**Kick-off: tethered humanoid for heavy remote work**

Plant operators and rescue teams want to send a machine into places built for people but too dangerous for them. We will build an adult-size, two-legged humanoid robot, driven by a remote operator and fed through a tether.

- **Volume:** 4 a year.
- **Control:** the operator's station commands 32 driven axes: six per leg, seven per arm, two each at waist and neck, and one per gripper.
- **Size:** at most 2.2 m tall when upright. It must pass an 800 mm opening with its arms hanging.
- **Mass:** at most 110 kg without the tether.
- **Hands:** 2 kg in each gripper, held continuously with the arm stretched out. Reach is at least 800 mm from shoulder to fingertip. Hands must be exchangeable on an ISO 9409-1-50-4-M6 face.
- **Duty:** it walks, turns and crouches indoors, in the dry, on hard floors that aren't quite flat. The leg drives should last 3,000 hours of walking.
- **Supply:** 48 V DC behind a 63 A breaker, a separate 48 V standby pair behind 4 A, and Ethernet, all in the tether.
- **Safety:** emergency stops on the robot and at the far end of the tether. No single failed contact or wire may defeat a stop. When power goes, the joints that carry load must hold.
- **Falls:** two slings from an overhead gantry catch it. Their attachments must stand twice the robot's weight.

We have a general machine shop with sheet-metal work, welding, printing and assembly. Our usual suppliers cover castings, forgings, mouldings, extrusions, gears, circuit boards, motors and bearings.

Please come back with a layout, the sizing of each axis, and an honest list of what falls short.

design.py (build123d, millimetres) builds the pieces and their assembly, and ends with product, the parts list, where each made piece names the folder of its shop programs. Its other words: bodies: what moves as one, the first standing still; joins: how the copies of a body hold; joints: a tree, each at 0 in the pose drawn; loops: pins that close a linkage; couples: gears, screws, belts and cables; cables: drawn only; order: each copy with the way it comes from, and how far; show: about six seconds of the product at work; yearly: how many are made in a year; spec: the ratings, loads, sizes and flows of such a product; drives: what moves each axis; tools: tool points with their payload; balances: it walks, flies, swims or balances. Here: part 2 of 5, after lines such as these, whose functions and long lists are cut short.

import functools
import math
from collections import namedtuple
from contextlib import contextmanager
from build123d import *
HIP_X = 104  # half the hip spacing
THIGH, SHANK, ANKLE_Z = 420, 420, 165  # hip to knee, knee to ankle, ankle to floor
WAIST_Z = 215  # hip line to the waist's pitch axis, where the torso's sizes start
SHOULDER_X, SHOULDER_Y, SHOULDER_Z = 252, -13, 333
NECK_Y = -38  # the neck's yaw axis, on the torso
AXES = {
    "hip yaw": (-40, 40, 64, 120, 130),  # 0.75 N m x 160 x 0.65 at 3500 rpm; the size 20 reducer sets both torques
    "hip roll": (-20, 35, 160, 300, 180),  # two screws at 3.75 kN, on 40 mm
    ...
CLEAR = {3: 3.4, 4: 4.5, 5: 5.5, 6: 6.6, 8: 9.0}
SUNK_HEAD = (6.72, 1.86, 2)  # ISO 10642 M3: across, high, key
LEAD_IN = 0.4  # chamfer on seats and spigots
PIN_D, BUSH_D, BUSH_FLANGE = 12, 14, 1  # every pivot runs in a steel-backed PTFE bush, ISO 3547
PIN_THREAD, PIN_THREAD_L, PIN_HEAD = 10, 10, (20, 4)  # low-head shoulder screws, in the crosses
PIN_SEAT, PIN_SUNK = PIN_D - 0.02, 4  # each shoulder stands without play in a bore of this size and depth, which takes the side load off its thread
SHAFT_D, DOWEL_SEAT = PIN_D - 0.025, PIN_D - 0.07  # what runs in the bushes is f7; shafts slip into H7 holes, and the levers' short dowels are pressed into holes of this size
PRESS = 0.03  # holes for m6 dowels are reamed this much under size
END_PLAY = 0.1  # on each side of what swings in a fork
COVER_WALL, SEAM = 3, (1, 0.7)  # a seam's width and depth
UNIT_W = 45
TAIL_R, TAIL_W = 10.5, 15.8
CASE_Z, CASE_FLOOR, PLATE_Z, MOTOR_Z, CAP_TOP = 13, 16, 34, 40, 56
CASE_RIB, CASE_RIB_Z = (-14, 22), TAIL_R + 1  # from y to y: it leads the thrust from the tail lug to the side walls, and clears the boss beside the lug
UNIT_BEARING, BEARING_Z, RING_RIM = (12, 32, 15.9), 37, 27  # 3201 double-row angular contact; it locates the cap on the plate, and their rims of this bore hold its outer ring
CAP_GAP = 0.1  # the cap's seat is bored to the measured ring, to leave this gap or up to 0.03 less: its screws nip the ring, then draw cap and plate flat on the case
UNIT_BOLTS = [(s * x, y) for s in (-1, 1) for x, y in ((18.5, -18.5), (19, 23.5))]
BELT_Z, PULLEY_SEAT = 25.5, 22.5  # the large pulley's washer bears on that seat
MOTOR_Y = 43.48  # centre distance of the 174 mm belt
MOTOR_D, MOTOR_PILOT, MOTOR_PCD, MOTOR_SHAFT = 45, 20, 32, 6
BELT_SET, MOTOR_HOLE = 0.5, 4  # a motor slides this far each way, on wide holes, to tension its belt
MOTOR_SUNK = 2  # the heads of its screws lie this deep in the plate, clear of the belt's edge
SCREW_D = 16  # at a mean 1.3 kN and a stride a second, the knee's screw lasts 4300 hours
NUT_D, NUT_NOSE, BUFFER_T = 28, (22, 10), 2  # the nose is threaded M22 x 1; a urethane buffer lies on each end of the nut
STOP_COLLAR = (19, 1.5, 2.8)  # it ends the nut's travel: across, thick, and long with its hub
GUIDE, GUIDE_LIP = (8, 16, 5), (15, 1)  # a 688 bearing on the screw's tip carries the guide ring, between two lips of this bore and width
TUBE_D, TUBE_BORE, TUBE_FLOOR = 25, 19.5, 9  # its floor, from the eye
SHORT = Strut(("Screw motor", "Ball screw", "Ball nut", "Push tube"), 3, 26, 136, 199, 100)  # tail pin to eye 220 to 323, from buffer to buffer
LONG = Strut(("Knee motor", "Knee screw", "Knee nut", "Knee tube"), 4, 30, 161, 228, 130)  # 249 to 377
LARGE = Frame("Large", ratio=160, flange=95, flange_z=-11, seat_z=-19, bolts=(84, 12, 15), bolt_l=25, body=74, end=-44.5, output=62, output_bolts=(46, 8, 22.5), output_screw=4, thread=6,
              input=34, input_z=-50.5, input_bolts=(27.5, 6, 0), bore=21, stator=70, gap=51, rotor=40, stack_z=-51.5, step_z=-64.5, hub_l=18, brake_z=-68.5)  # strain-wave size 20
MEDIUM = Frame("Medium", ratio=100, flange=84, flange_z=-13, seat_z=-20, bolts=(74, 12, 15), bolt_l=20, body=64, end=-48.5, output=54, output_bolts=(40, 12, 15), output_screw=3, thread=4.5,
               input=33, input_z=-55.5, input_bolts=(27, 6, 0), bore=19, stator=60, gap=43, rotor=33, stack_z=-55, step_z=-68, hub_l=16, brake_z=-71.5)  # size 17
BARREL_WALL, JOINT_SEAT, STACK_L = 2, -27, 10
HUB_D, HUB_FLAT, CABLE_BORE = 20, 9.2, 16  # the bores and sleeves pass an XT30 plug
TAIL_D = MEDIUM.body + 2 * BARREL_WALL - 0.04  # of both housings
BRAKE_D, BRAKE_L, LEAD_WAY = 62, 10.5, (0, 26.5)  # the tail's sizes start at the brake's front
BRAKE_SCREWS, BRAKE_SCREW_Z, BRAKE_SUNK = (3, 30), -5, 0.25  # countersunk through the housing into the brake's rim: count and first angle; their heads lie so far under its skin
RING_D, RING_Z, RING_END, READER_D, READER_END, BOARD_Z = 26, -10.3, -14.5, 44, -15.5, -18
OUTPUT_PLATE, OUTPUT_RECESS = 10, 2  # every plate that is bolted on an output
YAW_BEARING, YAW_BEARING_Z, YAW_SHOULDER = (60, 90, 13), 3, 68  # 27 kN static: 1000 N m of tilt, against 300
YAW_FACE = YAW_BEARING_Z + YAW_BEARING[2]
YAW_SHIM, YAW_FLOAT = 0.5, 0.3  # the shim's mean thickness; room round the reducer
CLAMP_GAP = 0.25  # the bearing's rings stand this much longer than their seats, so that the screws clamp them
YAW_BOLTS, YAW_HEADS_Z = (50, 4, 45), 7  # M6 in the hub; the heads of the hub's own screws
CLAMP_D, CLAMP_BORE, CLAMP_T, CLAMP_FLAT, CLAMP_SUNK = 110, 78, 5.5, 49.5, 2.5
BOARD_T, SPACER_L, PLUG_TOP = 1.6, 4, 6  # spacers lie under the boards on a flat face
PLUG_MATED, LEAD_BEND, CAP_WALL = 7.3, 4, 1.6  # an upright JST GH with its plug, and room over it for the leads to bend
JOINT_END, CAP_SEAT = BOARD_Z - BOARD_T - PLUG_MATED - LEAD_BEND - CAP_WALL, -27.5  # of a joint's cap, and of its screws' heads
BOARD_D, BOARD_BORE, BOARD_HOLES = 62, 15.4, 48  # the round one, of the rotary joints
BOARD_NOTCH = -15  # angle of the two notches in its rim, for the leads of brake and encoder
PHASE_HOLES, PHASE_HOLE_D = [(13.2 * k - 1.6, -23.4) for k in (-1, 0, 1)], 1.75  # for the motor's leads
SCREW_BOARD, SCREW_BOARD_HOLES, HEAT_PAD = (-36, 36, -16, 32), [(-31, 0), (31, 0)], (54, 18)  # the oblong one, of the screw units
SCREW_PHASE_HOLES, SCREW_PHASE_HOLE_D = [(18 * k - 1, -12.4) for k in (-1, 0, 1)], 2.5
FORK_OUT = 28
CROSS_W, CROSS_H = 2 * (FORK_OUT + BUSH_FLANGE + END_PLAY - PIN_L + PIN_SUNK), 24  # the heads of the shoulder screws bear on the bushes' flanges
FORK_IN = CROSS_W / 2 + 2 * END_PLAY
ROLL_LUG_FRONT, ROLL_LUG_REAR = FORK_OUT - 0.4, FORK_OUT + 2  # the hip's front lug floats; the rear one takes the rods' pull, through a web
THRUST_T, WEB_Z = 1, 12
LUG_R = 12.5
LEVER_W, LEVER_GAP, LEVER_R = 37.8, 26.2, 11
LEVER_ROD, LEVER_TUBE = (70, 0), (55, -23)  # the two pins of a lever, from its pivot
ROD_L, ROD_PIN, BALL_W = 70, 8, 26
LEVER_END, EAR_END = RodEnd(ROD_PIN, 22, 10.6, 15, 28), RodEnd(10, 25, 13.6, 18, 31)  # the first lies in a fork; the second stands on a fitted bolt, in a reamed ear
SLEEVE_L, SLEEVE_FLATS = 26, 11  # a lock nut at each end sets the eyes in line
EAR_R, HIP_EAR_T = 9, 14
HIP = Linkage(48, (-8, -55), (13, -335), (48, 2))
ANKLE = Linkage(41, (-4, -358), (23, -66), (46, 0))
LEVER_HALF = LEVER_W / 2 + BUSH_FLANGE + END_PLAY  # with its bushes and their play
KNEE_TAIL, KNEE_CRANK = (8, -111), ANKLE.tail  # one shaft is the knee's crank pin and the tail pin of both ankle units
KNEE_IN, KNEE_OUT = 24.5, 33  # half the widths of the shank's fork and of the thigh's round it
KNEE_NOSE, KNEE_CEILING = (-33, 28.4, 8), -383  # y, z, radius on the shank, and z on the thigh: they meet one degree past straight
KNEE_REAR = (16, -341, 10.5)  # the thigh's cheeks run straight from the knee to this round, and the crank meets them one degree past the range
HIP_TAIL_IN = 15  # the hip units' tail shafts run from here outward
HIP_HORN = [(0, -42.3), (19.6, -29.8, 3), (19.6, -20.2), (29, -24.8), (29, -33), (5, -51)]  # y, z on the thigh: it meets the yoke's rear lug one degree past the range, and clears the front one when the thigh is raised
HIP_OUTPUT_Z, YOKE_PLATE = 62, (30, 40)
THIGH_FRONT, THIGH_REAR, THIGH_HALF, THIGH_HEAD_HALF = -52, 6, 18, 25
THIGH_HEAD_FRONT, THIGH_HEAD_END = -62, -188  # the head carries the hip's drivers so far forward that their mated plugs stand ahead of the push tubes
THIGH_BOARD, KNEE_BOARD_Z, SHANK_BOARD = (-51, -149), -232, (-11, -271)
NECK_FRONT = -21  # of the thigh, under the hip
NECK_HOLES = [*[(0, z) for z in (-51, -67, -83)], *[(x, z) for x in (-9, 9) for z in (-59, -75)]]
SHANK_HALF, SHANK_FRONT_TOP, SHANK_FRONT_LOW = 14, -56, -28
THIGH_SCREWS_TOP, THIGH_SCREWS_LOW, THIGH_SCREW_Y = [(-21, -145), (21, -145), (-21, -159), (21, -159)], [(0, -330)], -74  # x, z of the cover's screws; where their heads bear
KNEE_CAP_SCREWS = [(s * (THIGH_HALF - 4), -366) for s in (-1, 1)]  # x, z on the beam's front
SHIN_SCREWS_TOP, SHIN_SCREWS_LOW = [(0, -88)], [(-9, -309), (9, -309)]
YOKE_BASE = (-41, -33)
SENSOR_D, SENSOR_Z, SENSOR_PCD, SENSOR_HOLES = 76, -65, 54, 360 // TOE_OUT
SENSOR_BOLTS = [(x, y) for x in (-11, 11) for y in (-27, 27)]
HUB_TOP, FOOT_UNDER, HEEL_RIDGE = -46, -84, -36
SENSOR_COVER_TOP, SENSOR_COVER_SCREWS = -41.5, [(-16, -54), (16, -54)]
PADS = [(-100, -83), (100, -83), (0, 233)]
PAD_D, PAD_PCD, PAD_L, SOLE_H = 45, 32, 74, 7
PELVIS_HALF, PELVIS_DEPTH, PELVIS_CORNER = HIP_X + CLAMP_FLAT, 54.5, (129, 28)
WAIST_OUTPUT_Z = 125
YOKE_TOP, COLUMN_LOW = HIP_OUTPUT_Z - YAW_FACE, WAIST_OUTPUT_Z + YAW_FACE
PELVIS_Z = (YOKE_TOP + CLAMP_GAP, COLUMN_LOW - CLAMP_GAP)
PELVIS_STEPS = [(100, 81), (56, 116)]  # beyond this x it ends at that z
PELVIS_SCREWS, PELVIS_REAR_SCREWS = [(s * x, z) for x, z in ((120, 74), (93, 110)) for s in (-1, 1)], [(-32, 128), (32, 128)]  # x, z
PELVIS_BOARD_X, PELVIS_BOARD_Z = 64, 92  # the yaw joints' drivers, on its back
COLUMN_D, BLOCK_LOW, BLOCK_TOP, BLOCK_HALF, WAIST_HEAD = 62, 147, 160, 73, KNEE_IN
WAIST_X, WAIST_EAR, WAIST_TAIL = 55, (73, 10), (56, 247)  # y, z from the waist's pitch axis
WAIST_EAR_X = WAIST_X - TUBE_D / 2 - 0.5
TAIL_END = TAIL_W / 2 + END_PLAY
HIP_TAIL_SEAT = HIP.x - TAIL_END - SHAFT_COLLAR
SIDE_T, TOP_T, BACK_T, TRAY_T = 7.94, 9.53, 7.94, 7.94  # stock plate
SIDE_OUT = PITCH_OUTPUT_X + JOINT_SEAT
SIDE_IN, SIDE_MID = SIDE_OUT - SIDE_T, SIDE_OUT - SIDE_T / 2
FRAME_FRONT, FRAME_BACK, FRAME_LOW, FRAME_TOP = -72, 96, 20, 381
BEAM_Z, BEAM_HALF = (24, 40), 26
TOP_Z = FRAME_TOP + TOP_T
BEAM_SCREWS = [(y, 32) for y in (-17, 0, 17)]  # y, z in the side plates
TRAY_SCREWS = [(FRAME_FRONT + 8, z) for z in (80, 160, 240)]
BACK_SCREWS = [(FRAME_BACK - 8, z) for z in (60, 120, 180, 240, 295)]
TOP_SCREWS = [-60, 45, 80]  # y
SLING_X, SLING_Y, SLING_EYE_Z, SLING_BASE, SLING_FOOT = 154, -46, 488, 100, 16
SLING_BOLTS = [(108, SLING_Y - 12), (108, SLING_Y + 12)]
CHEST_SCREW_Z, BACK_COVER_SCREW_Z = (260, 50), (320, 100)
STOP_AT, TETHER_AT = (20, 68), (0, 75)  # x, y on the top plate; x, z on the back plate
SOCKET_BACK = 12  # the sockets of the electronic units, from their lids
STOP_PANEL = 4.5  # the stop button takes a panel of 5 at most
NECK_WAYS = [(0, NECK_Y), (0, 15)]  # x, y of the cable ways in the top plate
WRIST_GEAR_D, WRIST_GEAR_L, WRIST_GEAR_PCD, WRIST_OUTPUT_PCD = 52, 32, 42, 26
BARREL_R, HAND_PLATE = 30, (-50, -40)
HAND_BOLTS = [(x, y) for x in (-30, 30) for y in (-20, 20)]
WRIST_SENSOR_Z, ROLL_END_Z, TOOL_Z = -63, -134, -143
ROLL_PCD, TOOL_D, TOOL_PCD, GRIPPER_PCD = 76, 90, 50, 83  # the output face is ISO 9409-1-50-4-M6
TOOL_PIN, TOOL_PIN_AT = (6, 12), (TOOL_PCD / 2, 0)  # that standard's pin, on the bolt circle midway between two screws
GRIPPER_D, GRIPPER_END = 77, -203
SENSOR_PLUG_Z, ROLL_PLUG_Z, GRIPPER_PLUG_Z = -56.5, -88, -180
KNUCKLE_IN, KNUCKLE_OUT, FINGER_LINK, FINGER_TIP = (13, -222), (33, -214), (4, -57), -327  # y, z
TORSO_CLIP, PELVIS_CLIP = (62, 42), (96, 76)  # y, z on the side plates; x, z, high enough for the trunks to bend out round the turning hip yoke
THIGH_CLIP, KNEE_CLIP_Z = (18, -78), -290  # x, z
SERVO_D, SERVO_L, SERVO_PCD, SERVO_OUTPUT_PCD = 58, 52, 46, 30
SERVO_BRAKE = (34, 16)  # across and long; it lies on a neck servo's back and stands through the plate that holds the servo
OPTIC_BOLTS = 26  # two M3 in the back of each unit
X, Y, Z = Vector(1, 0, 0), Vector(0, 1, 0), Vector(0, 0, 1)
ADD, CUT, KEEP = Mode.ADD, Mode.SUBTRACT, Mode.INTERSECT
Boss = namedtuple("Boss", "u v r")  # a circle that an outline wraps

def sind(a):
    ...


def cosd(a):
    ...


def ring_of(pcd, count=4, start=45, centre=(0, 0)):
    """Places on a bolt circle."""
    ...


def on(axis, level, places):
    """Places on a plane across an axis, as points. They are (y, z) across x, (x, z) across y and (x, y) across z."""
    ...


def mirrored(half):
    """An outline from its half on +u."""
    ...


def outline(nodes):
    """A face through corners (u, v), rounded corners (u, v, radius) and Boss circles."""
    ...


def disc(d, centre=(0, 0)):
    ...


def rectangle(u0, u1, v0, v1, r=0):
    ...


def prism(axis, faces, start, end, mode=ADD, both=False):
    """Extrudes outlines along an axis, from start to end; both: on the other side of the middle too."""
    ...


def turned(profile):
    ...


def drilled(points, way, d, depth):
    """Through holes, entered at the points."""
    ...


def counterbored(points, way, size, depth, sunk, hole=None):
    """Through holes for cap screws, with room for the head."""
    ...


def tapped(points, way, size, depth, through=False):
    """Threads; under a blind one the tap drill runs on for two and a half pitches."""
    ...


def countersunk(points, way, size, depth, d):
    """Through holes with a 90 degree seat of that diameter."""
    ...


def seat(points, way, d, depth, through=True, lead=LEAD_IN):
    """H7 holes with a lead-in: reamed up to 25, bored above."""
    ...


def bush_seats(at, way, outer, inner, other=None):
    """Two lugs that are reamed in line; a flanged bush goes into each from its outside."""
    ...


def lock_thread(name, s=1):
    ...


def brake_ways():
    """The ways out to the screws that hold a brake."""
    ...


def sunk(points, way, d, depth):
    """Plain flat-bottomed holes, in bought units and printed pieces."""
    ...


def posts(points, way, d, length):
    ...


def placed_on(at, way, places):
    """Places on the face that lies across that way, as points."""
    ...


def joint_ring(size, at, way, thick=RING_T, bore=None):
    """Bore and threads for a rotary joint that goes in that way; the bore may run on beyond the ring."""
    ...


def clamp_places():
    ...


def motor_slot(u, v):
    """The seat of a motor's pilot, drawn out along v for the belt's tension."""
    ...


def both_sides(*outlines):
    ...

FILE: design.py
def make_wrist_gear_case():
    r = WRIST_GEAR_D / 2
    with BuildPart() as case:  # its mounting face is z = 0; the output looks up
        turned([(3.05, -2), (9.98, -2), (9.98, 0), (r, 0), (r, WRIST_GEAR_L - 2), (18.1, WRIST_GEAR_L - 2), (18.1, 18), (3.05, 18)])
        sunk(on("z", 0, ring_of(WRIST_GEAR_PCD)), Z, 4, 8)
    return case.part


def make_wrist_gear_output():
    with BuildPart() as output:
        turned([(0, 18.1), (17.99, 18.1), (17.99, WRIST_GEAR_L + 1.5), (17.5, WRIST_GEAR_L + 2), (0, WRIST_GEAR_L + 2)])
        sunk(on("z", WRIST_GEAR_L + 2, ring_of(WRIST_OUTPUT_PCD)), -Z, 4, 8)
    return output.part


def make_wrist_sensor():
    with BuildPart() as sensor:
        top = HAND_PLATE[0]
        turned([(0, WRIST_SENSOR_Z), (43, WRIST_SENSOR_Z), (44, WRIST_SENSOR_Z + 1), (44, top - 2), (42, top), (12.98, top), (12.98, top + 1.8), (0, top + 1.8)])
        posts(on("y", 42, [(-5, SENSOR_PLUG_Z), (5, SENSOR_PLUG_Z)]), Y, 8, 6)  # keyed sockets, in and on
        sunk(on("z", top, HAND_BOLTS), -Z, 4, 8)
        sunk(on("z", WRIST_SENSOR_Z, ring_of(ROLL_PCD)), Z, 4, 8)
    return sensor.part


def make_roll_servo_case():
    top, end = WRIST_SENSOR_Z, ROLL_END_Z + 2
    with BuildPart() as case:
        turned([(0, top), (44, top), (44, top - 5), (33, top - 5), (33, -102), (29, -105), (29, -114), (33, -117), (33, end), (31.1, end), (31.1, end + 12), (0, end + 12)])
        sunk(on("z", top, ring_of(ROLL_PCD)), -Z, CLEAR[4], 5)
        posts(on("y", 31, [(0, ROLL_PLUG_Z)]), Y, 10, 8)  # keyed socket
        prism("y", rectangle(-13, 13, -94, -73, 3), -42, -25)  # its pawl brake, no further out than the force sensor's rim
        for z in (-98, -121):  # its own case screws
            for x, y in ring_of(66, 8, 22.5):
                sunk([Vector(x, y, z)], -Vector(x, y).normalized(), 3.5, 1.2)
    return case.part


def make_roll_servo_output():
    with BuildPart() as output:  # ISO 9409-1-50-4-M6
        turned([(0, ROLL_END_Z + 5), (15.75, ROLL_END_Z + 5), (15.75, ROLL_END_Z), (31, ROLL_END_Z), (31, ROLL_END_Z + 13.9), (0, ROLL_END_Z + 13.9)])
        sunk(on("z", ROLL_END_Z, ring_of(TOOL_PCD)), Z, 6, 10)
        seat(on("z", ROLL_END_Z, [TOOL_PIN_AT]), Z, TOOL_PIN[0], TOOL_PIN[1] / 2 + 1, through=False)
    return output.part


def make_gripper_body():
    r = GRIPPER_D / 2
    with BuildPart() as body:
        turned([(0, TOOL_Z), (TOOL_D / 2, TOOL_Z), (TOOL_D / 2, TOOL_Z - 5), (r, TOOL_Z - 5), (r, GRIPPER_END + 6, 3), (r - 7, GRIPPER_END), (0, GRIPPER_END)])
        sunk(on("z", TOOL_Z, ring_of(GRIPPER_PCD)), -Z, CLEAR[3], 5)
        posts(on("y", r - 2, [(0, GRIPPER_PLUG_Z)]), Y, 10, 7.5)  # keyed socket
        prism("x", mirrored([(30, GRIPPER_END + 1), Boss(*KNUCKLE_OUT, 7), Boss(*KNUCKLE_IN, 13)]), 12.2, 18, both=True)  # cheeks
        prism("x", tuple(disc(5, (s * y, z)) for s in (-1, 1) for y, z in (KNUCKLE_IN, KNUCKLE_OUT)), -19, 19)  # pivots
        prism("x", tuple(disc(15, (s * KNUCKLE_OUT[0], KNUCKLE_OUT[1])) - disc(5, (s * KNUCKLE_OUT[0], KNUCKLE_OUT[1])) for s in (-1, 1)), -12.2, 12.2, CUT)
    return body.part


def make_inner_knuckle():
    with BuildPart() as link:  # its sector meshes with the other finger's
        prism("x", (disc(2 * KNUCKLE_IN[0] - 0.4), outline([Boss(0, 0, 6), Boss(*FINGER_LINK, 5)])), -5.8, 5.8)
        prism("x", (disc(5.1), disc(5.1, FINGER_LINK)), -7, 7, CUT)
    return link.part


def make_outer_knuckle():
    with BuildPart() as link:
        prism("x", [Boss(0, 0, 5.5), Boss(*FINGER_LINK, 5.5)], 9.2, 12, both=True)
        prism("x", disc(11), -12, 12)
        prism("x", (disc(5.1), disc(5.1, FINGER_LINK)), -13, 13, CUT)
    return link.part


def make_finger():
    inner, outer = [(y + FINGER_LINK[0], z + FINGER_LINK[1]) for y, z in (KNUCKLE_IN, KNUCKLE_OUT)]
    with BuildPart() as finger:
        prism("x", [Boss(*inner, 6), (8, inner[1] - 14), (20, inner[1] - 14), Boss(*outer, 6)], 6, 9, both=True)
        prism("x", (disc(5, inner), disc(5, outer)), -12, 12)
        prism("x", [(0.3, inner[1] - 8), (0.3, FINGER_TIP), (6, FINGER_TIP, 2), (12, inner[1] - 18), (20, inner[1] - 14), (20, inner[1] - 8)], -12, 12)  # pad
        sunk(on("y", 4, [(0, FINGER_TIP + 8), (0, FINGER_TIP + 19)]), Y, 5, 9)  # its screws
    return finger.part


def make_neck_servo_case():
    r, (brake, long) = SERVO_D / 2, SERVO_BRAKE
    with BuildPart() as case:  # its back is z = 0, with the brake behind it
        turned([(5, -long), (brake / 2 - 1, -long), (brake / 2, 1 - long), (brake / 2, 0), (r - 1, 0), (r, 1), (r, 24), (r - 1, 25), (r, 26), (r, SERVO_L - 3), (20.1, SERVO_L - 3), (20.1, SERVO_L - 14), (5, SERVO_L - 14)])
        sunk(on("z", 0, ring_of(SERVO_PCD)), Z, 4, 8)
    return case.part


def make_neck_servo_output():
    with BuildPart() as output:
        turned([(5, SERVO_L - 13.9), (19.99, SERVO_L - 13.9), (19.99, SERVO_L - 0.5), (19.5, SERVO_L), (5, SERVO_L)])
        sunk(on("z", SERVO_L, ring_of(SERVO_OUTPUT_PCD)), -Z, 4, 8)
    return output.part


def make_eye_camera():
    with BuildPart() as camera:  # its back is z = 0
        prism("z", rectangle(-30, 30, -30, 30, 10), 0, 10)
        turned([(0, 10), (29.5, 10), (29, 21, 2), (21, 23), (17, 16), (14, 16), (13, 20), (8, 22.5), (0, 23.5)])
        sunk(on("z", 10, ring_of(68)), -Z, 4.5, 1.5)  # its own case screws
        sunk(on("z", 0, ring_of(OPTIC_BOLTS, 2, 90)), Z, 3, 7)
    return camera.part


def make_chin_camera():
    with BuildPart() as camera:
        turned([(0, 0), (30, 0), (30, 14), (24, 23), (15, 23), (11, 15), (8, 15), (0, 17)])
        sunk(on("z", 0, ring_of(OPTIC_BOLTS, 2, 90)), Z, 3, 7)
    return camera.part


def make_range_finder():
    with BuildPart() as unit:
        prism("z", rectangle(-20, 20, -32, 32, 4), 0, 25)
        prism("z", rectangle(-14, 14, -26, 26, 2), 22, 25, CUT)
        sunk(on("z", 0, ring_of(OPTIC_BOLTS, 2, 90)), Z, 3, 7)
    return unit.part


def make_range_window():
    with BuildPart() as window:
        prism("z", rectangle(-13.9, 13.9, -25.9, 25.9, 2), 22, 24)
    return window.part


def make_lamp(d, length):
    with BuildPart() as lamp:
        turned([(0, 0), (d / 2, 0), (d / 2, length), (d / 2 - 2, length), (d / 2 - 3, length - 2), (0, length - 1)])
        sunk([Vector()], Z, 3, 7)
    return lamp.part


def make_box_unit(w, h, deep, fins=0):
    """A cased electronic unit whose back is z = 0, with a lug at each end."""
    with BuildPart() as unit:
        prism("z", rectangle(-w / 2, w / 2, -h / 2, h / 2, 3), 0, deep)
        prism("z", rectangle(-w / 2 - 12, w / 2 + 12, -8, 8, 3), 0, 3)
        sunk(on("z", 0, ring_of(w + 12, 2, 0)), Z, CLEAR[4], 3)
        if fins:
            prism("z", tuple(rectangle(x - 2, x + 2, -h, h) for k in range(fins) for x in [(k - (fins - 1) / 2) * (w - 12) / fins]), deep - 8, deep, CUT)
        prism("y", rectangle(-8, 8, deep - SOCKET_BACK - 3.5, deep - SOCKET_BACK + 3.5), h / 2 - 5, h / 2, CUT, both=True)  # keyed sockets
    return unit.part


def make_stop_button():
    with BuildPart() as button:  # 22 mm panel hole; the panel's face is z = 0
        turned([(0, -45), (11, -45), (11, 0), (15, 0), (15, 14), (9, 14), (9, 26), (20, 28), (20, 36, 4), (0, 41)])
    return button.part


def make_tether_socket():
    with BuildPart() as connector:  # flanged circular socket; the panel's face is z = 0
        turned([(0, -22), (14.8, -22), (14.8, 0), (0, 0)])
        prism("z", rectangle(-21, 21, -21, 21, 4), 0, 3)
        turned([(0, 3), (16, 3), (16, 26), (13, 26), (13, 10), (0, 10)])
        sunk(on("z", 0, ring_of(46)), Z, CLEAR[3], 3)
    return connector.part


def make_tether_plug():
    with BuildPart() as plug:  # coupling ring, shell and cord grip, on the socket's sizes
        turned([(0, 26), (16, 26), (16, 12), (19, 12), (20, 13), (20, 32), (16, 34), (16, 52), (17.5, 53), (17.5, 62), (14, 66), (12, 66), (12, 56), (0, 56)])
    return plug.part


def make_shackle():
    with BuildPart() as shackle:  # its pin runs along x
        prism("y", [(-13, 6), (-13, -40, 12), (13, -40, 12), (13, 6), (7, 6), (7, -34, 6), (-7, -34, 6), (-7, 6)], -3, 3)
        prism("x", disc(16), 6.5, 13, both=True)
        prism("x", disc(8.1), -14, 14, CUT)
    return shackle.part


def make_shackle_pin():
    with BuildPart() as pin:
        turned([(0, -14), (4, -14), (4, 13), (6, 13), (6, 16), (3, 17), (3, 25), (0, 25)])
    return pin.part


# ======================================================================== screw unit
def unit_outline():
    half = UNIT_W / 2
    return [(-half, -half, 4), (half, -half, 4), Boss(0, MOTOR_Y, half)]


def make_belt_case():
    with BuildPart() as case:
        prism("z", unit_outline(), CASE_Z, PLATE_Z)
        prism("x", [Boss(0, 0, TAIL_R), (TAIL_R, CASE_Z), (-TAIL_R, CASE_Z)], -TAIL_W / 2, TAIL_W / 2)  # tail lug
        prism("z", rectangle(-UNIT_W / 2, UNIT_W / 2, *CASE_RIB), CASE_RIB_Z, CASE_Z)  # rib under the floor
        prism("z", [Boss(0, 0, 20.6), Boss(0, MOTOR_Y, 10.2)], CASE_FLOOR, PLATE_Z, CUT)  # room for the belt
        prism("z", disc(40, (0, MOTOR_Y)), CASE_FLOOR + 2, PLATE_Z, CUT)  # and for the motor's screws
        seat(on("x", TAIL_W / 2, [(0, 0)]), -X, BUSH_D, TAIL_W)
        tapped(on("z", PLATE_Z, UNIT_BOLTS), -Z, 4, 11)
        drilled(on("z", CASE_Z, ring_of(MOTOR_PCD, 3, 90, (0, MOTOR_Y))), Z, 6.5, CASE_FLOOR + 2 - CASE_Z)  # the motor's screws are tightened through these, with the belt taut
        drilled([Vector(UNIT_W / 2, 31, BELT_Z)], -X, 6.5, 11)  # for the tension gauge
    return case.part


def make_motor_plate():
    thick = MOTOR_Z - PLATE_Z
    with BuildPart() as plate:
        prism("z", unit_outline(), PLATE_Z, MOTOR_Z)
        prism("z", motor_slot(0, MOTOR_Y), PLATE_Z, MOTOR_Z, CUT)
        seat([Z * MOTOR_Z], -Z, UNIT_BEARING[1], MOTOR_Z - BEARING_Z, through=False)
        sunk([Z * BEARING_Z], -Z, RING_RIM, BEARING_Z - PLATE_Z)  # its rim holds the bearing's outer ring
        counterbored(on("z", PLATE_Z, ring_of(MOTOR_PCD, 3, 90, (0, MOTOR_Y))), Z, MOTOR_HOLE, thick, MOTOR_SUNK, MOTOR_HOLE)  # wide enough for the heads to slide
        drilled(on("z", MOTOR_Z, UNIT_BOLTS), -Z, CLEAR[4], thick)
    return plate.part


def make_bearing_cap():
    half, low, top = UNIT_W / 2, MOTOR_Z + CAP_GAP, BEARING_Z + UNIT_BEARING[2]
    with BuildPart() as cap:
        prism("z", rectangle(-half, half, -half, 27.5, 4), low, CAP_TOP)
        prism("z", disc(MOTOR_D + 2 * BELT_SET + 0.6, (0, MOTOR_Y)), low, CAP_TOP, CUT)  # the motor stands here
        seat([Z * low], Z, UNIT_BEARING[1], top - low, through=False)
        sunk([Z * top], Z, RING_RIM, 0.5)
        drilled([Z * (top + 0.5)], Z, SCREW_D + 1.5, CAP_TOP - top - 0.5)
        drilled(on("z", low, UNIT_BOLTS), Z, CLEAR[4], CAP_TOP - low)
    return cap.part


def make_stop_collar():
    (d, thick, long), bore = STOP_COLLAR, GUIDE[0] / 2 + 0.05
    with BuildPart() as collar:  # its hub bears on the guide bearing's inner ring
        turned([(bore, 0), (d / 2, 0), (d / 2, thick - 0.3), (d / 2 - 0.3, thick), (5.2, thick), (5.2, long), (bore, long)])
    return collar.part


GUIDE_SLIT, GUIDE_EDGE = 2.5, 0.4


def make_guide_ring():
    (_, seat_d, wide), (lip_d, lip), r = GUIDE, GUIDE_LIP, TUBE_BORE / 2 - 0.05
    with BuildPart() as ring:  # it is sprung over the bearing and slides in the tube; its slit lets the air pass
        turned([(lip_d / 2, -lip), (r - GUIDE_EDGE, -lip), (r, GUIDE_EDGE - lip), (r, wide + lip - GUIDE_EDGE), (r - GUIDE_EDGE, wide + lip), (lip_d / 2, wide + lip),
                (lip_d / 2, wide), (seat_d / 2, wide), (seat_d / 2, 0), (lip_d / 2, 0)])
        prism("z", rectangle(-GUIDE_SLIT / 2, GUIDE_SLIT / 2, 0, 2 * r), -lip, wide + lip, CUT)
    return ring.part


TUBE_DRILL, TUBE_VENT = TUBE_BORE - 0.5, 2


def push_tube(strut):
    r, (nose, long), floor = TUBE_D / 2, NUT_NOSE, strut.tube - TUBE_FLOOR
    with BuildPart() as tube:  # the nut's shoulder is z = 0
        turned([(nose / 2, 0), (r - 0.3, 0), (r, 0.3), (r, strut.tube + 11, 9), (0, strut.tube + 11), (0, floor), (TUBE_DRILL / 2, floor), (TUBE_DRILL / 2, floor - 1),
                (TUBE_BORE / 2, floor - 1), (TUBE_BORE / 2, long + 3.5), (nose / 2, long + 3.5)])
        seat(on("x", r, [(0, strut.tube)]), -X, BUSH_D, TUBE_D)
        drilled([Vector(r, 0, floor - 2)], -X, TUBE_VENT, r - TUBE_DRILL / 2 + 0.5)  # vent, beyond the guide ring's travel
    return tube.part


def make_push_tube():
    return push_tube(SHORT)


def make_knee_tube():
    return push_tube(LONG)


# ======================================================================== rotary joint
def joint_housing(size):
    barrel, tail, end = size.body / 2 + BARREL_WALL - 0.02, TAIL_D / 2, size.brake_z - BRAKE_L
    bore, stator, brake, c, low = size.body / 2, size.stator / 2, BRAKE_D / 2, LEAD_IN, size.stack_z - STACK_L
    if size is LARGE:  # its stator goes in from the front
        neck = [(barrel, low - 4), (tail, low - 8)]
        inside = [(brake - 1, size.brake_z), (brake - 1, low - 5.3), (stator - 1.3, low - 5.3), (stator - 1.3, low), (stator, low), (stator, size.end - 1 - c), (stator + c, size.end - 1)]
    else:
        neck = []
        inside = [(stator + c, size.brake_z), (stator, size.brake_z + c), (stator, size.stack_z), (stator - 1.3, size.stack_z), (stator - 1.3, size.end - 1)]
    with BuildPart() as housing:
        turned([(bore + c, size.seat_z), (size.flange / 2 - c, size.seat_z), (size.flange / 2, size.seat_z - c), (size.flange / 2, JOINT_SEAT), (barrel, JOINT_SEAT), *neck, (tail, end + c), (tail - c, end),
                (brake + c, end), (brake, end + c), (brake, size.brake_z), *inside, (bore, size.end - 1), (bore, size.seat_z - c)])
        drilled(on("z", size.seat_z, ring_of(*size.bolts)), -Z, CLEAR[3], size.seat_z - JOINT_SEAT)
        for out in brake_ways():
            countersunk([out * tail + Z * (size.brake_z + BRAKE_SCREW_Z)], -out, 3, tail - brake + 0.1, SUNK_HEAD[0] + 2 * BRAKE_SUNK)
    return housing.part


def make_large_joint_housing():
    return joint_housing(LARGE)


def make_medium_joint_housing():
    return joint_housing(MEDIUM)


def rotor_hub(size):
    r, spigot, c, face, end = size.rotor / 2 - 0.02, size.bore / 2 - 0.01, LEAD_IN, size.input_z, size.brake_z + RING_END
    with BuildPart() as hub:
        turned([(CABLE_BORE / 2, face + 2), (spigot - c, face + 2), (spigot, face + 2 - c), (spigot, face), (r - c, face), (r, face - c), (r, size.step_z + 1.5), (r + 1.5, size.step_z + 1.5), (r + 1.5, size.step_z),
                (HUB_D / 2 - 0.02, size.step_z), (HUB_D / 2 - 0.02, end + c), (HUB_D / 2 - c, end), (CABLE_BORE / 2, end)])
        prism("z", rectangle(-6, 6, HUB_FLAT, 11), size.brake_z + 0.3, end, CUT)  # flat for the brake's disc and the encoder's set screw
        drilled(on("z", face, ring_of(*size.input_bolts)), -Z, CLEAR[3], face - size.step_z)
    return hub.part


def make_rotor_hub():
    return rotor_hub(MEDIUM)


def make_large_rotor_hub():
    return rotor_hub(LARGE)


def make_yaw_hub():
    r, flange, recess, c, end = YAW_BEARING[0] / 2 - 0.01, YAW_SHOULDER / 2, LARGE.output / 2, LEAD_IN, YAW_FACE + OUTPUT_RECESS - CLAMP_GAP
    shoulder = YAW_BEARING_Z - YAW_SHIM
    with BuildPart() as hub:  # it ends short of the recess that takes it, so that the bearing's inner ring is clamped
        turned([(15, 0), (recess, 0), (recess, c - OUTPUT_RECESS), (recess + c, -OUTPUT_RECESS), (flange, -OUTPUT_RECESS), (flange, shoulder), (r, shoulder), (r, end - c), (r - c, end), (15, end)])
        counterbored(on("z", end, ring_of(*LARGE.output_bolts)), -Z, LARGE.output_screw, end, end - YAW_HEADS_Z)
        tapped(on("z", end, ring_of(*YAW_BOLTS)), -Z, 6, end, through=True)
    return hub.part


def make_clamp_ring():
    top = YAW_FACE + CLAMP_T
    with BuildPart() as ring:  # it holds a yaw bearing's outer ring in the pelvis
        prism("z", disc(CLAMP_D), YAW_FACE, top)
        prism("z", rectangle(-CLAMP_FLAT, CLAMP_FLAT, -CLAMP_D, CLAMP_D), YAW_FACE, top, KEEP)
        prism("z", disc(CLAMP_BORE), YAW_FACE, top, CUT)
        counterbored(on("z", top, clamp_places()), -Z, 4, CLAMP_T, CLAMP_SUNK)
    return ring.part


def make_driver_board():
    with BuildPart() as board:
        prism("z", disc(BOARD_D), 0, BOARD_T)
        sunk(on("z", 0, ring_of(BOARD_HOLES, 2, 0)), Z, 3.2, BOARD_T)
        sunk([Vector()], Z, BOARD_BORE, BOARD_T)
        sunk(on("z", 0, ring_of(BOARD_D, 2, BOARD_NOTCH)), Z, 5, BOARD_T)
        sunk(on("z", 0, PHASE_HOLES), Z, PHASE_HOLE_D, BOARD_T)
    return board.part


def make_screw_driver_board():
    with BuildPart() as board:
        prism("z", rectangle(*SCREW_BOARD, 3), 0, BOARD_T)
        sunk(on("z", 0, SCREW_BOARD_HOLES), Z, 3.2, BOARD_T)
        sunk(on("z", 0, SCREW_PHASE_HOLES), Z, SCREW_PHASE_HOLE_D, BOARD_T)
    return board.part


def make_joint_cap():
    r, places, under, tube = MEDIUM.body / 2 + BARREL_WALL - 0.3, ring_of(BOARD_HOLES, 2, 0), BOARD_Z - BOARD_T, -LARGE.brake_z - 4
    with BuildPart() as cap:  # its tube lines the spinning bore for the cables
        turned([(r, -BRAKE_L - 0.2), (r, JOINT_END + 1.5), (r - 1.5, JOINT_END), (7, JOINT_END), (6.1, JOINT_END + 0.8), (6.1, tube), (7.3, tube), (7.3, JOINT_END + CAP_WALL), (r - 2, JOINT_END + CAP_WALL), (r - 2, -BRAKE_L - 0.2)])
        posts(on("z", JOINT_END + 1, places), Z, 7, under - JOINT_END - 1)
        posts(on("z", JOINT_END + 1, places), Z, 9.5, CAP_SEAT + 1 - JOINT_END)
        sunk(on("z", JOINT_END, places), Z, CLEAR[3], under - JOINT_END)
        sunk(on("z", JOINT_END, places), Z, 6.5, CAP_SEAT - JOINT_END)
        prism("z", mirrored([(4, 0), (7, -11), (25, -11), (25, -40)]), JOINT_END, under - 0.2, CUT)  # the cables reach their plugs here
    return cap.part


# ======================================================================== leg
def make_cross():
    half = CROSS_W / 2
    with BuildPart() as cross:
        prism("z", mirrored([(11, -half), (half, -11), (half, 11), (11, half)]), -CROSS_H / 2, CROSS_H / 2)
        for way in (X, -X, Y, -Y):
            seat([way * half], -way, PIN_SEAT, PIN_SUNK, through=False)
            tapped([way * (half - PIN_SUNK)], -way, PIN_THREAD, half - PIN_SUNK, through=True)
    return cross.part


def make_lever():
    gap = LEVER_GAP / 2
    with BuildPart() as lever:
        prism("x", [Boss(0, 0, LEVER_R), (24, -10, 30), Boss(*LEVER_TUBE, 10), Boss(*LEVER_ROD, 8.5), (30, 7, 30)], -LEVER_W / 2, LEVER_W / 2)
        prism("z", rectangle(-gap, gap, 22, 120, 8), -50, 20, CUT)  # fork
        bush_seats(Vector(), X, LEVER_W / 2, 0)
        seat(on("x", LEVER_W / 2, [LEVER_TUBE]), -X, DOWEL_SEAT, LEVER_W)
        seat(on("x", LEVER_W / 2, [LEVER_ROD]), -X, ROD_PIN - PRESS, LEVER_W)
    return lever.part


def make_rod_sleeve():
    half = SLEEVE_L / 2
    with BuildPart() as sleeve:  # tapped M8 right through
        turned([(ROD_PIN / 2, -half), (5.75, -half), (6.25, 0.5 - half), (6.25, half - 0.5), (5.75, half), (ROD_PIN / 2, half)])
        prism("y", rectangle(-7, 7, -half, -1), SLEEVE_FLATS / 2, 7, CUT, both=True)  # spanner flats
    return sleeve.part

def make_hip_yoke():
    (under, top), ear, rear, boss = YOKE_PLATE, HIP.x - BALL_W / 2, HIP.ear[0] + EAR_R, YOKE_TOP
    inner = FORK_IN - END_PLAY + THRUST_T  # of the rear lug
    with BuildPart() as yoke:
        prism("z", rectangle(-46, 46, -YAW_SHOULDER / 2, rear, 8), under, top)
        prism("z", disc(YAW_SHOULDER), top, boss)
        lug = [Boss(0, 0, 12), (12, under), (-12, under)]
        prism("y", lug, -ROLL_LUG_FRONT, -FORK_IN)
        prism("y", lug, inner, ROLL_LUG_REAR)
        prism("z", mirrored([(12, inner), (14.5, 24, 6), (41, 24, 6), (41, 17), (46, 17), (46, 30), (ear, 30, 6), (ear, rear)]), WEB_Z, under)  # web from the rear lug to skirts and ears
        prism("x", [(-24, under), (-24, under - 6), (-12, 4), (24, 4), (24, under)], 41, 46, both=True)  # skirts
        prism("x", disc(30), 40, 47, CUT, both=True)  # way in for the pitch pins
        prism("x", rectangle(-35, -ROLL_LUG_FRONT, under - 1, under + 3), -47, 47, CUT)  # rebate for the raised thigh
        prism("x", [Boss(*HIP.ear, EAR_R), (rear, under), (HIP.ear[0] - EAR_R, under)], ear - HIP_EAR_T, ear, both=True)
        seat([Z * boss], -Z, YAW_BEARING[0], OUTPUT_RECESS, through=False)
        counterbored(on("z", under, ring_of(*YAW_BOLTS)), Z, 6, boss - OUTPUT_RECESS - under, 5)
        bush_seats(Vector(), Y, ROLL_LUG_REAR, FORK_IN, ROLL_LUG_FRONT)
        for s in (-1, 1):
            seat(on("x", s * ear, [HIP.ear]), -X * s, EAR_END.bore, HIP_EAR_T)
    return yoke.part


def board_places(centre, upright=True):
    """The two screws of a screw unit's driver."""
    return [(centre[0], centre[1] + u) if upright else (centre[0] + u, centre[1]) for u, _ in SCREW_BOARD_HOLES]


def make_thigh_frame():
    knee, front, tail_half, cheek_in = (0, -THIGH), THIGH_FRONT, HIP_TAIL_SEAT, KNEE_IN + 3 * END_PLAY
    top = [Boss(0, 0, 14), (NECK_FRONT, -48), (NECK_FRONT, -88, 10), (THIGH_HEAD_FRONT, -120, 10), (THIGH_HEAD_FRONT, THIGH_HEAD_END)]
    rear = [(-24, KNEE_TAIL[1] - 6, 8), Boss(*KNEE_TAIL, TAIL_R), (THIGH_REAR, KNEE_TAIL[1] + 18, 8), (THIGH_REAR, -50, 30)]
    foot = [(front, -378, 8), Boss(*knee, 15), Boss(*KNEE_REAR), Boss(*HIP.tail, TAIL_R)]
    with BuildPart() as frame:
        prism("x", [*top, (front, THIGH_HEAD_END, 7.5), *foot, (-24, -319, 10), *rear], -THIGH_HALF, THIGH_HALF)  # beam
        prism("x", [*top, (-24, THIGH_HEAD_END), *rear], -THIGH_HEAD_HALF, THIGH_HEAD_HALF)  # head
        prism("x", [Boss(0, 0, 14), Boss(*HIP.pivot, 12)], -FORK_OUT, FORK_OUT)  # hip fork and lever bosses
        prism("x", [(front + 8, -326), (front + 8, -385, 8), *foot[1:]], -KNEE_OUT, KNEE_OUT)  # knee fork
        prism("x", disc(2 * TAIL_R, HIP.tail), -tail_half, tail_half)
        prism("y", rectangle(-FORK_IN, FORK_IN, -41, 30, 8), -60, 40, CUT)  # the cross lies here
        prism("x", HIP_HORN, -9, 9)  # stop for the leg's backward swing
        back = 1 - AXES["hip pitch"][0]
        sunk([Vector()], Vector(0, cosd(back), -sind(back)), 24, 40)  # its hollow fits the round of the yoke's lug
        prism("y", rectangle(-cheek_in, cheek_in, -THIGH - 30, KNEE_CEILING, 8), -60, 40, CUT)  # the shank
        prism("y", (rectangle(-cheek_in, cheek_in, -THIGH, HIP.tail[1] - 13.5, 7.5), rectangle(-HIP_TAIL_IN, HIP_TAIL_IN, -THIGH, -300)), -24, 40, CUT)  # its fork, and the knee's tube
        prism("y", rectangle(-8, 8, -160, KNEE_TAIL[1] + 23, 7.5), -8, 40, CUT)  # the knee unit's tail
        prism("x", rectangle(front + 5, -29, -305, -270, 7.5), 6, 40, CUT, both=True)  # pockets
        for name, s in (("hip lever", 1), ("knee tail", 1), ("hip tail", 1), ("hip tail", -1)):
            lock_thread(name, s)
        for s in (-1, 1):
            seat(on("x", s * tail_half, [HIP.tail]), -X * s, PIN_D, tail_half - HIP_TAIL_IN)
            tapped(on("x", s * THIGH_HEAD_HALF, board_places(THIGH_BOARD)), -X * s, 3, 8)
            tapped([Vector(s * THIGH_CLIP[0], THIGH_REAR, THIGH_CLIP[1])], -Y, 4, 9)
        bush_seats(Vector(), X, FORK_OUT, FORK_IN)
        bush_seats(-Z * THIGH, X, KNEE_OUT, cheek_in)
        seat(on("x", FORK_OUT, [HIP.pivot]), -X, PIN_D, 2 * FORK_OUT)
        seat(on("x", THIGH_HEAD_HALF, [KNEE_TAIL]), -X, PIN_D, 2 * THIGH_HEAD_HALF)
        tapped(on("y", THIGH_HEAD_FRONT, THIGH_SCREWS_TOP), Y, 4, 9)
        tapped(on("y", front, [*THIGH_SCREWS_LOW, *KNEE_CAP_SCREWS, (0, KNEE_CLIP_Z)]), Y, 4, 9)
        tapped(on("y", front, board_places((0, KNEE_BOARD_Z))), Y, 3, 8)
        tapped(on("y", NECK_FRONT, NECK_HOLES), Y, 3, 3.5)
    return frame.part


def make_shank_frame():
    lever_half, tail_half, low = ANKLE.x - LEVER_HALF, ANKLE.x - TAIL_END, -SHANK
    crank, knee = Boss(*KNEE_CRANK, TAIL_R), Boss(0, 0, 14)
    with BuildPart() as frame:
        prism("x", [crank, knee, Boss(*KNEE_NOSE), (-18, -45, 12), (-18, -77, 8), (SHANK_FRONT_TOP, -78, 2), (SHANK_FRONT_TOP, -110, 30), (SHANK_FRONT_LOW, -285, 30), (SHANK_FRONT_LOW, -330, 30), (-17, -362, 20), (-FORK_OUT, low + 32, 10), (-FORK_OUT, low + 22), (FORK_OUT, low + 22), (FORK_OUT, low + 34, 10), (12, -362, 20), (24, -290, 30), (31, -110)], -SHANK_HALF, SHANK_HALF)  # its nose stops the straight knee
        prism("y", [Boss(0, low, LUG_R), (SHANK_HALF, low + 22), (-SHANK_HALF, low + 22)], -FORK_OUT, FORK_OUT)  # roll lugs
        prism("x", [crank, knee, (-16, -77)], -KNEE_IN, KNEE_IN)  # knee fork
        prism("x", [crank, knee, (-16, -77), (-16, -110, 6), (31, -110)], -18, 18)  # its root, between the ankle units
        prism("x", disc(2 * TAIL_R, ANKLE.tail), -tail_half, tail_half)
        prism("x", disc(22, ANKLE.pivot), -lever_half, lever_half)
        prism("x", rectangle(-FORK_IN, FORK_IN, low - 30, low + 25, 7.5), -30, 30, CUT)  # the cross lies here
        prism("y", rectangle(-LEVER_GAP / 2, LEVER_GAP / 2, -90, 50, 8), -10, 70, CUT)  # the knee's tube
        prism("x", ([(-44, -118, 8), (18, -118, 8), (16, -178, 8), (-35, -178, 8)], [(-33, -190, 8), (16, -190, 8), (15, -232, 8), (-26, -232, 8)]), -30, 30, CUT)  # windows
        for s in (-1, 1):
            tapped(on("x", s * SHANK_HALF, board_places(SHANK_BOARD)), -X * s, 3, 8)
        for name in ("knee", "crank", "ankle lever"):
            lock_thread(name)
        bush_seats(Z * low, Y, FORK_OUT, FORK_IN)
        for half, place in ((KNEE_IN, (0, 0)), (tail_half, KNEE_CRANK), (lever_half, ANKLE.pivot)):
            seat(on("x", half, [place]), -X, PIN_D, 2 * half)
        tapped(on("y", SHANK_FRONT_TOP, SHIN_SCREWS_TOP), Y, 4, 9)
        tapped(on("y", SHANK_FRONT_LOW, SHIN_SCREWS_LOW), Y, 4, 9)
    return frame.part


def make_ankle_yoke():
    low, top = YOKE_BASE
    with BuildPart() as yoke:
        prism("z", [Boss(0, 0, SENSOR_D / 2 + 1), (FORK_OUT, 42), (-FORK_OUT, 42)], low, top)
        prism("x", [Boss(0, 0, 13), (-13, low), (42, low), (42, top + 4, 15), Boss(*ANKLE.ear, EAR_R), (24, -6, 10)], FORK_IN, FORK_OUT, both=True)  # cheeks and ears
        seat([Z * low], Z, 26, 2, through=False)
        counterbored(on("z", top, SENSOR_BOLTS), -Z, 5, top - low, 5)
        bush_seats(Vector(), X, FORK_OUT, FORK_IN)
        for s in (-1, 1):
            seat(on("x", s * FORK_OUT, [ANKLE.ear]), -X * s, EAR_END.bore, FORK_OUT - FORK_IN)
    return yoke.part


FOOT_SIDE = [(-115, FOOT_UNDER), (-115, -57), (-44, HUB_TOP), (52, HUB_TOP), (52, HEEL_RIDGE), (150, HEEL_RIDGE), (265, -60), (265, FOOT_UNDER)]


def make_foot_frame():
    toe, heel, r = PADS[1], PADS[2], PAD_D / 2 + 0.5
    with BuildPart() as foot:
        half = [(22, -66, 10), (32, -52, 10), (58, -58, 30), Boss(*toe, r), (46, -8, 40), (44, 42, 30), (30, 110, 40)]
        prism("z", [*half, Boss(*heel, r), *mirrored(half)[len(half):]], FOOT_UNDER, HEEL_RIDGE)
        prism("x", FOOT_SIDE, -130, 130, KEEP)
        prism("z", (mirrored([(37, 44, 8), (24, 108, 40), (18, 203, 8)]), *[[Boss(s * 52, -33, 8), Boss(s * 74, -54, 8)] for s in (-1, 1)]), FOOT_UNDER, -57, CUT)  # pockets from below
        seat([Z * HUB_TOP], -Z, SENSOR_D, HUB_TOP - SENSOR_Z, through=False)
        counterbored(on("z", FOOT_UNDER, ring_of(SENSOR_PCD, 5, 90)), Z, 5, SENSOR_Z - FOOT_UNDER, 10)
        tapped(on("z", HUB_TOP, SENSOR_COVER_SCREWS), -Z, 3, 9)
        for pad in PADS:
            seat(on("z", FOOT_UNDER, [pad]), Z, 20, 3, through=False)
            counterbored(on("z", HUB_TOP, ring_of(PAD_PCD, centre=pad)), -Z, 4, HUB_TOP - FOOT_UNDER, 14)
    return foot.part


def make_sensor_cover():
    top = SENSOR_COVER_TOP
    with BuildPart() as cover:  # it lies on the foot's hub, round the front of the force sensor
        prism("z", mirrored([(22, -64, 12), (45, -36, 16), (44, -12)]), FOOT_UNDER, top)
        prism("x", [*FOOT_SIDE[1:3], (0, HUB_TOP), (0, top), (FOOT_SIDE[1][0], top)], -50, 50, KEEP)
        prism("z", disc(SENSOR_D + 1), FOOT_UNDER, top, CUT)
        prism("z", rectangle(-SEAM[0] / 2, SEAM[0] / 2, -70, 0), top - SEAM[1], top, CUT)
        sunk(on("z", top, SENSOR_COVER_SCREWS), -Z, CLEAR[3], 10)
    return cover.part


def make_pad():
    r = PAD_D / 2
    with BuildPart() as pad:  # its seat is z = 0; the sole screws into its M10 thread
        turned([(8, 2.5), (9.6, 2.5), (9.98, 2.1), (9.98, 0), (r - 0.5, 0), (r, -0.5), (r, -33), (28, -39), (28, -58), (29.5, -60), (31, -62), (31, -69), (28, -PAD_L), (5, -PAD_L), (5, -56), (8, -56)])
        tapped(on("z", 0, ring_of(PAD_PCD)), -Z, 4, 9)
        for out in (X, Y, -X, -Y):
            drilled([out * r - Z * 4], -out, 4, r - 7.5)  # vents, under the rim
    return pad.part


# ======================================================================== pelvis and torso
def yaw_seat(at, way):
    """The bearing's seat in the face that looks that way; the reducer comes from the other side, against the web under it."""
    face, floor, flange = at + way * (YAW_FACE - CLAMP_GAP), at + way * YAW_BEARING_Z, at + way * LARGE.flange_z
    seat([face], -way, YAW_BEARING[1], YAW_BEARING[2] - CLAMP_GAP, through=False)
    sunk([floor], -way, CLAMP_BORE + 2, 1.5)
    sunk([flange], -way, LARGE.flange + 1, 100)
    sunk([flange], way, LARGE.body + 2 * YAW_FLOAT, YAW_BEARING_Z - LARGE.flange_z)
    tapped(placed_on(floor, way, ring_of(*LARGE.bolts)), -way, 3, YAW_BEARING_Z - LARGE.flange_z, through=True)
    tapped(placed_on(face, way, clamp_places()), -way, 4, 8.5 - CLAMP_GAP)


def make_pelvis_frame():
    (low, top), (x, y) = PELVIS_Z, PELVIS_CORNER
    with BuildPart() as frame:
        prism("z", mirrored([(x, -PELVIS_DEPTH), (PELVIS_HALF, -y), (PELVIS_HALF, y), (x, PELVIS_DEPTH)]), low, top)
        for beyond, level in PELVIS_STEPS:
            prism("x", rectangle(-60, 60, level, top), beyond, PELVIS_HALF, CUT, both=True)
        yaw_seat(Z * WAIST_OUTPUT_Z, Z)
        for s in (-1, 1):
            yaw_seat(Vector(s * HIP_X, 0, HIP_OUTPUT_Z), -Z)
            tapped([Vector(s * PELVIS_CLIP[0], PELVIS_DEPTH, PELVIS_CLIP[1])], -Y, 4, 8.5, through=True)
        tapped(on("y", -PELVIS_DEPTH, PELVIS_SCREWS[:2]), Y, 4, 6)
        tapped(on("y", -PELVIS_DEPTH, PELVIS_SCREWS[2:]), Y, 4, 8.5, through=True)
        tapped(on("y", PELVIS_DEPTH, PELVIS_REAR_SCREWS), -Y, 4, 8)
        tapped(on("y", PELVIS_DEPTH, [p for k in (-1, 0, 1) for p in ring_of(BOARD_HOLES, 2, 0, (k * PELVIS_BOARD_X, PELVIS_BOARD_Z))]), -Y, 3, 5.5)
    return frame.part


def make_waist_column():
    low, top, ear, ear_half = COLUMN_LOW, WAIST_Z - 18, (WAIST_EAR[0], WAIST_Z + WAIST_EAR[1]), WAIST_EAR_X
    with BuildPart() as column:
        prism("z", disc(YAW_SHOULDER), low, BLOCK_LOW)
        prism("z", mirrored([(24, -46), (36, -40, 12), (BLOCK_HALF, -40, 6), (BLOCK_HALF, 14, 6), (ear_half, 46, 10), (ear_half, ear[0] + 11)]), BLOCK_LOW, BLOCK_TOP)  # block
        prism("z", disc(COLUMN_D), BLOCK_TOP, top)
        prism("x", [Boss(0, WAIST_Z, LUG_R), (-LUG_R, top), (LUG_R, top)], -WAIST_HEAD, WAIST_HEAD)  # head
        prism("x", [Boss(*ear, 11), (ear[0] - 11, BLOCK_TOP), (ear[0] + 11, BLOCK_TOP)], ear_half - 15, ear_half, both=True)
        seat([Z * low], Z, YAW_BEARING[0], OUTPUT_RECESS, through=False)
        drilled(on("z", low + OUTPUT_RECESS, ring_of(*YAW_BOLTS)), Z, CLEAR[6], top - low - OUTPUT_RECESS)
        tapped(on("y", -40, [(s * x, (BLOCK_LOW + BLOCK_TOP) / 2) for s in (-1, 1) for x in (46, 62)]), Y, 3, 5)
        lock_thread("waist")
        lock_thread("waist ear")
        for half, place in ((WAIST_HEAD, (0, WAIST_Z)), (ear_half, ear)):
            seat(on("x", half, [place]), -X, PIN_D, 2 * half)
    return column.part


def make_waist_beam():
    (low, top), inner = BEAM_Z, WAIST_HEAD + 3 * END_PLAY
    with BuildPart() as beam:
        prism("z", rectangle(-SIDE_IN, SIDE_IN, -BEAM_HALF, BEAM_HALF), low, top)
        prism("x", [Boss(0, 0, 15), (15, low), (-15, low)], inner, KNEE_OUT, both=True)  # cheeks
        prism("z", tuple(rectangle(s * 50, s * 112, -11, 11, 10) for s in (-1, 1)), low, top, CUT)  # windows
        bush_seats(Vector(), X, KNEE_OUT, inner)
        for s in (-1, 1):
            tapped(on("x", s * SIDE_IN, BEAM_SCREWS), -X * s, 5, 12)
    return beam.part


def make_side_plate():
    with BuildPart() as plate:  # it lies from x = 0 outward
        prism("x", [(FRAME_FRONT, FRAME_LOW, 8), (FRAME_BACK, FRAME_LOW, 8), (FRAME_BACK, FRAME_TOP), (FRAME_FRONT, FRAME_TOP)], 0, SIDE_T)
        prism("x", ([(-48, 58, 10), (72, 58, 10), (-48, 158, 10)], [(72, 80, 10), (72, 250, 10), (-34, 168, 10)], [(-48, 180, 10), (62, 266, 10), (-48, 266, 10)], rectangle(42, 76, 290, 355, 10)), 0, SIDE_T, CUT)  # windows
        joint_ring(LARGE, Vector(SIDE_T, SHOULDER_Y, SHOULDER_Z), -X, SIDE_T)
        drilled(on("x", SIDE_T, BEAM_SCREWS), -X, CLEAR[5], SIDE_T)
        drilled(on("x", SIDE_T, TRAY_SCREWS + BACK_SCREWS), -X, CLEAR[4], SIDE_T)
        tapped(on("x", SIDE_T, [TORSO_CLIP]), -X, 4, SIDE_T, through=True)
        tapped(on("z", FRAME_TOP, [(SIDE_T / 2, y) for y in TOP_SCREWS]), -Z, 4, 12)
        tapped(on("y", FRAME_FRONT, [(SIDE_T / 2, z) for z in CHEST_SCREW_Z]), Y, 4, 9)
        tapped(on("y", FRAME_BACK, [(SIDE_T / 2, z) for z in BACK_COVER_SCREW_Z]), -Y, 4, 9)
    return plate.part


def make_top_plate():
    half, sides = SLING_X + 4, (-1, 1)
    with BuildPart() as plate:
        prism("z", mirrored([(half, FRAME_FRONT, 6), (half, 0, 10), (SIDE_OUT + 2, 20, 10), (SIDE_OUT + 2, FRAME_BACK, 6)]), FRAME_TOP, TOP_Z)
        prism("z", both_sides([(45, 5, 8), (120, 5, 8), (120, 82, 8), (45, 82, 8)]), FRAME_TOP, TOP_Z, CUT)  # windows
        counterbored(on("z", TOP_Z, [(s * SIDE_MID, y) for s in sides for y in TOP_SCREWS]), -Z, 4, TOP_T, 4.5)
        drilled(on("z", TOP_Z, ring_of(SERVO_PCD, centre=(0, NECK_Y))), -Z, CLEAR[4], TOP_T)
        drilled(on("z", TOP_Z, NECK_WAYS[:1]), -Z, SERVO_BRAKE[0] + 1, TOP_T)  # the yaw servo's brake hangs through, and the leads pass its bore
        drilled(on("z", TOP_Z, NECK_WAYS[1:]), -Z, CABLE_BORE, TOP_T)
        prism("z", disc(32, STOP_AT), FRAME_TOP + STOP_PANEL, TOP_Z, CUT)
        drilled(on("z", FRAME_TOP + STOP_PANEL, [STOP_AT]), -Z, 22.5, STOP_PANEL)
        tapped(on("z", TOP_Z, [(s * x, y) for s in sides for x, y in SLING_BOLTS]), -Z, 8, TOP_T, through=True)
    return plate.part


Unit = namedtuple("Unit", "x z w h deep fins")  # an electronic unit on a torso plate
COMPUTER, CONVERTER, IMU = Unit(0, 215, 170, 110, 42, 12), Unit(-52, 112, 84, 60, 26, 6), Unit(58, 112, 40, 40, 22, 0)
CONTACTORS, SAFETY_RELAY, BRAKE_CHOPPER = [Unit(0, z, 60, 32, 48, 0) for z in (118, 170)], Unit(0, 144, 60, 80, 18, 0), Unit(0, 112, 110, 50, 24, 7)
POWER_BOARD, POWER_BOARD_Z = (-100, 100, -63, 45), 205  # its own y points down
POWER_BOARD_HOLES = [(s * x, y) for x, y in ((95, -40), (30, -40), (95, 1), (55, 40)) for s in (-1, 1)]
BRANCHES = {"right knee": (-91, 45), "right hip": (-72, 45), "chopper": (-14, 36), "waist": (14, 36), "pelvis": (38, 36), "left hip": (72, 45), "left knee": (91, 45),
            "right arm": (-80, -36), "right shoulder": (-56, -36), "neck": (-14, -36), "left shoulder": (56, -36), "left arm": (80, -36)}  # the 48 V sockets
FUSE_ROWS, CAN_ASIDE = {1: 16, -1: -20}, 9.5  # each branch's signal socket stands beside its fuse
POWER_PLUGS = {"minus": (-9, -2), "plus": (9, -2), "standby": (-30, 36), "to converter": (-44, 30), "from converter": (34, -21), "computer": (15, -15.5), "head": (15, -24),
               "ports": (72, -3), "remote stop": (-46, -54), "first contactor": (-23, -54), "second contactor": (-3, -54), "stop button": (20, -54), "safety relay": (48, -54)}
WAIST_BOARDS = [(85, 262), (-85, 262)]
TAIL_BLOCK_BOLTS = [(x, WAIST_TAIL[1] + dz) for x in (-24, 24) for dz in (-8, 22)]
TRAY_Y, BACK_Y = FRAME_FRONT + 8 - TRAY_T / 2, FRAME_BACK - 8 - BACK_T / 2  # front faces


def lugs(*units):
    return [p for u in units for p in ring_of(u.w + 12, 2, 0, (u.x, u.z))]


def make_tray():
    with BuildPart() as tray:
        prism("y", rectangle(-SIDE_IN, SIDE_IN, 68, 275), TRAY_Y, TRAY_Y + TRAY_T)
        prism("y", (rectangle(-55, 55, 184, 226, 10), *both_sides([(108, 172, 6), (122, 172, 6), (122, 228, 6), (108, 228, 6)])), TRAY_Y, TRAY_Y + TRAY_T, CUT)  # windows and cable ways
        tapped(on("y", TRAY_Y, lugs(COMPUTER, CONVERTER, IMU, BRAKE_CHOPPER)), Y, 4, TRAY_T, through=True)
        tapped(on("y", TRAY_Y, [(x, POWER_BOARD_Z - y) for x, y in POWER_BOARD_HOLES]), Y, 3, TRAY_T, through=True)
        for s in (-1, 1):
            tapped(on("x", s * SIDE_IN, TRAY_SCREWS), -X * s, 4, 10)
    return tray.part


def make_back_plate():
    with BuildPart() as plate:
        prism("y", rectangle(-SIDE_IN, SIDE_IN, 46, 310), BACK_Y, BACK_Y + BACK_T)
        prism("y", both_sides([(46, 68, 10), (115, 68, 10), (115, 205, 10), (46, 205, 10)]), BACK_Y, BACK_Y + BACK_T, CUT)  # windows
        drilled(on("y", BACK_Y, TAIL_BLOCK_BOLTS), Y, CLEAR[6], BACK_T)
        prism("y", disc(30, TETHER_AT), BACK_Y, BACK_Y + BACK_T, CUT)
        tapped(on("y", BACK_Y, lugs(*CONTACTORS, SAFETY_RELAY)), Y, 4, BACK_T, through=True)
        tapped(on("y", BACK_Y, ring_of(46, centre=TETHER_AT) + [p for b in WAIST_BOARDS for p in board_places(b, upright=False)]), Y, 3, BACK_T, through=True)
        for s in (-1, 1):
            tapped(on("x", s * SIDE_IN, BACK_SCREWS), -X * s, 4, 10)
    return plate.part


def make_tail_block():
    half, z = WAIST_X - TAIL_END, WAIST_TAIL[1]
    with BuildPart() as block:
        prism("x", [Boss(*WAIST_TAIL, TAIL_R), (BACK_Y, z - 15), (BACK_Y, z + 29), (BACK_Y - 16, z + 29)], -31, 31)
        prism("x", disc(2 * TAIL_R, WAIST_TAIL), -half, half)
        tapped(on("y", BACK_Y, TAIL_BLOCK_BOLTS), -Y, 6, 10)
        lock_thread("waist tail")
        seat(on("x", half, [WAIST_TAIL]), -X, PIN_D, 2 * half)
    return block.part


def make_power_board():
    with BuildPart() as board:
        prism("z", rectangle(*POWER_BOARD, 3), 0, BOARD_T)
        sunk(on("z", 0, POWER_BOARD_HOLES), Z, 3.2, BOARD_T)
        sunk(on("z", 0, [POWER_PLUGS["plus"], POWER_PLUGS["minus"]]), Z, 5.3, BOARD_T)  # under the M5 terminals
    return board.part


def make_sling_bracket():
    x, y, foot = SLING_X, SLING_Y, TOP_Z + SLING_FOOT
    with BuildPart() as bracket:
        prism("y", [(SLING_BASE, TOP_Z), (x + 6, TOP_Z), (x + 6, SLING_EYE_Z + 12), (x - 6, SLING_EYE_Z + 12), (x - 6, foot + 20, 50), (SLING_BASE + 22, foot, 12), (SLING_BASE, foot)], y - 22, y + 22)
        prism("x", [Boss(y, SLING_EYE_Z, 11), (y - 22, foot), (y - 22, TOP_Z), (y + 22, TOP_Z), (y + 22, foot)], 0, 200, KEEP)
        drilled(on("x", x + 6, [(y, SLING_EYE_Z)]), -X, 8.5, 12)
        drilled(on("z", TOP_Z, SLING_BOLTS), Z, CLEAR[8], SLING_FOOT)
    return bracket.part
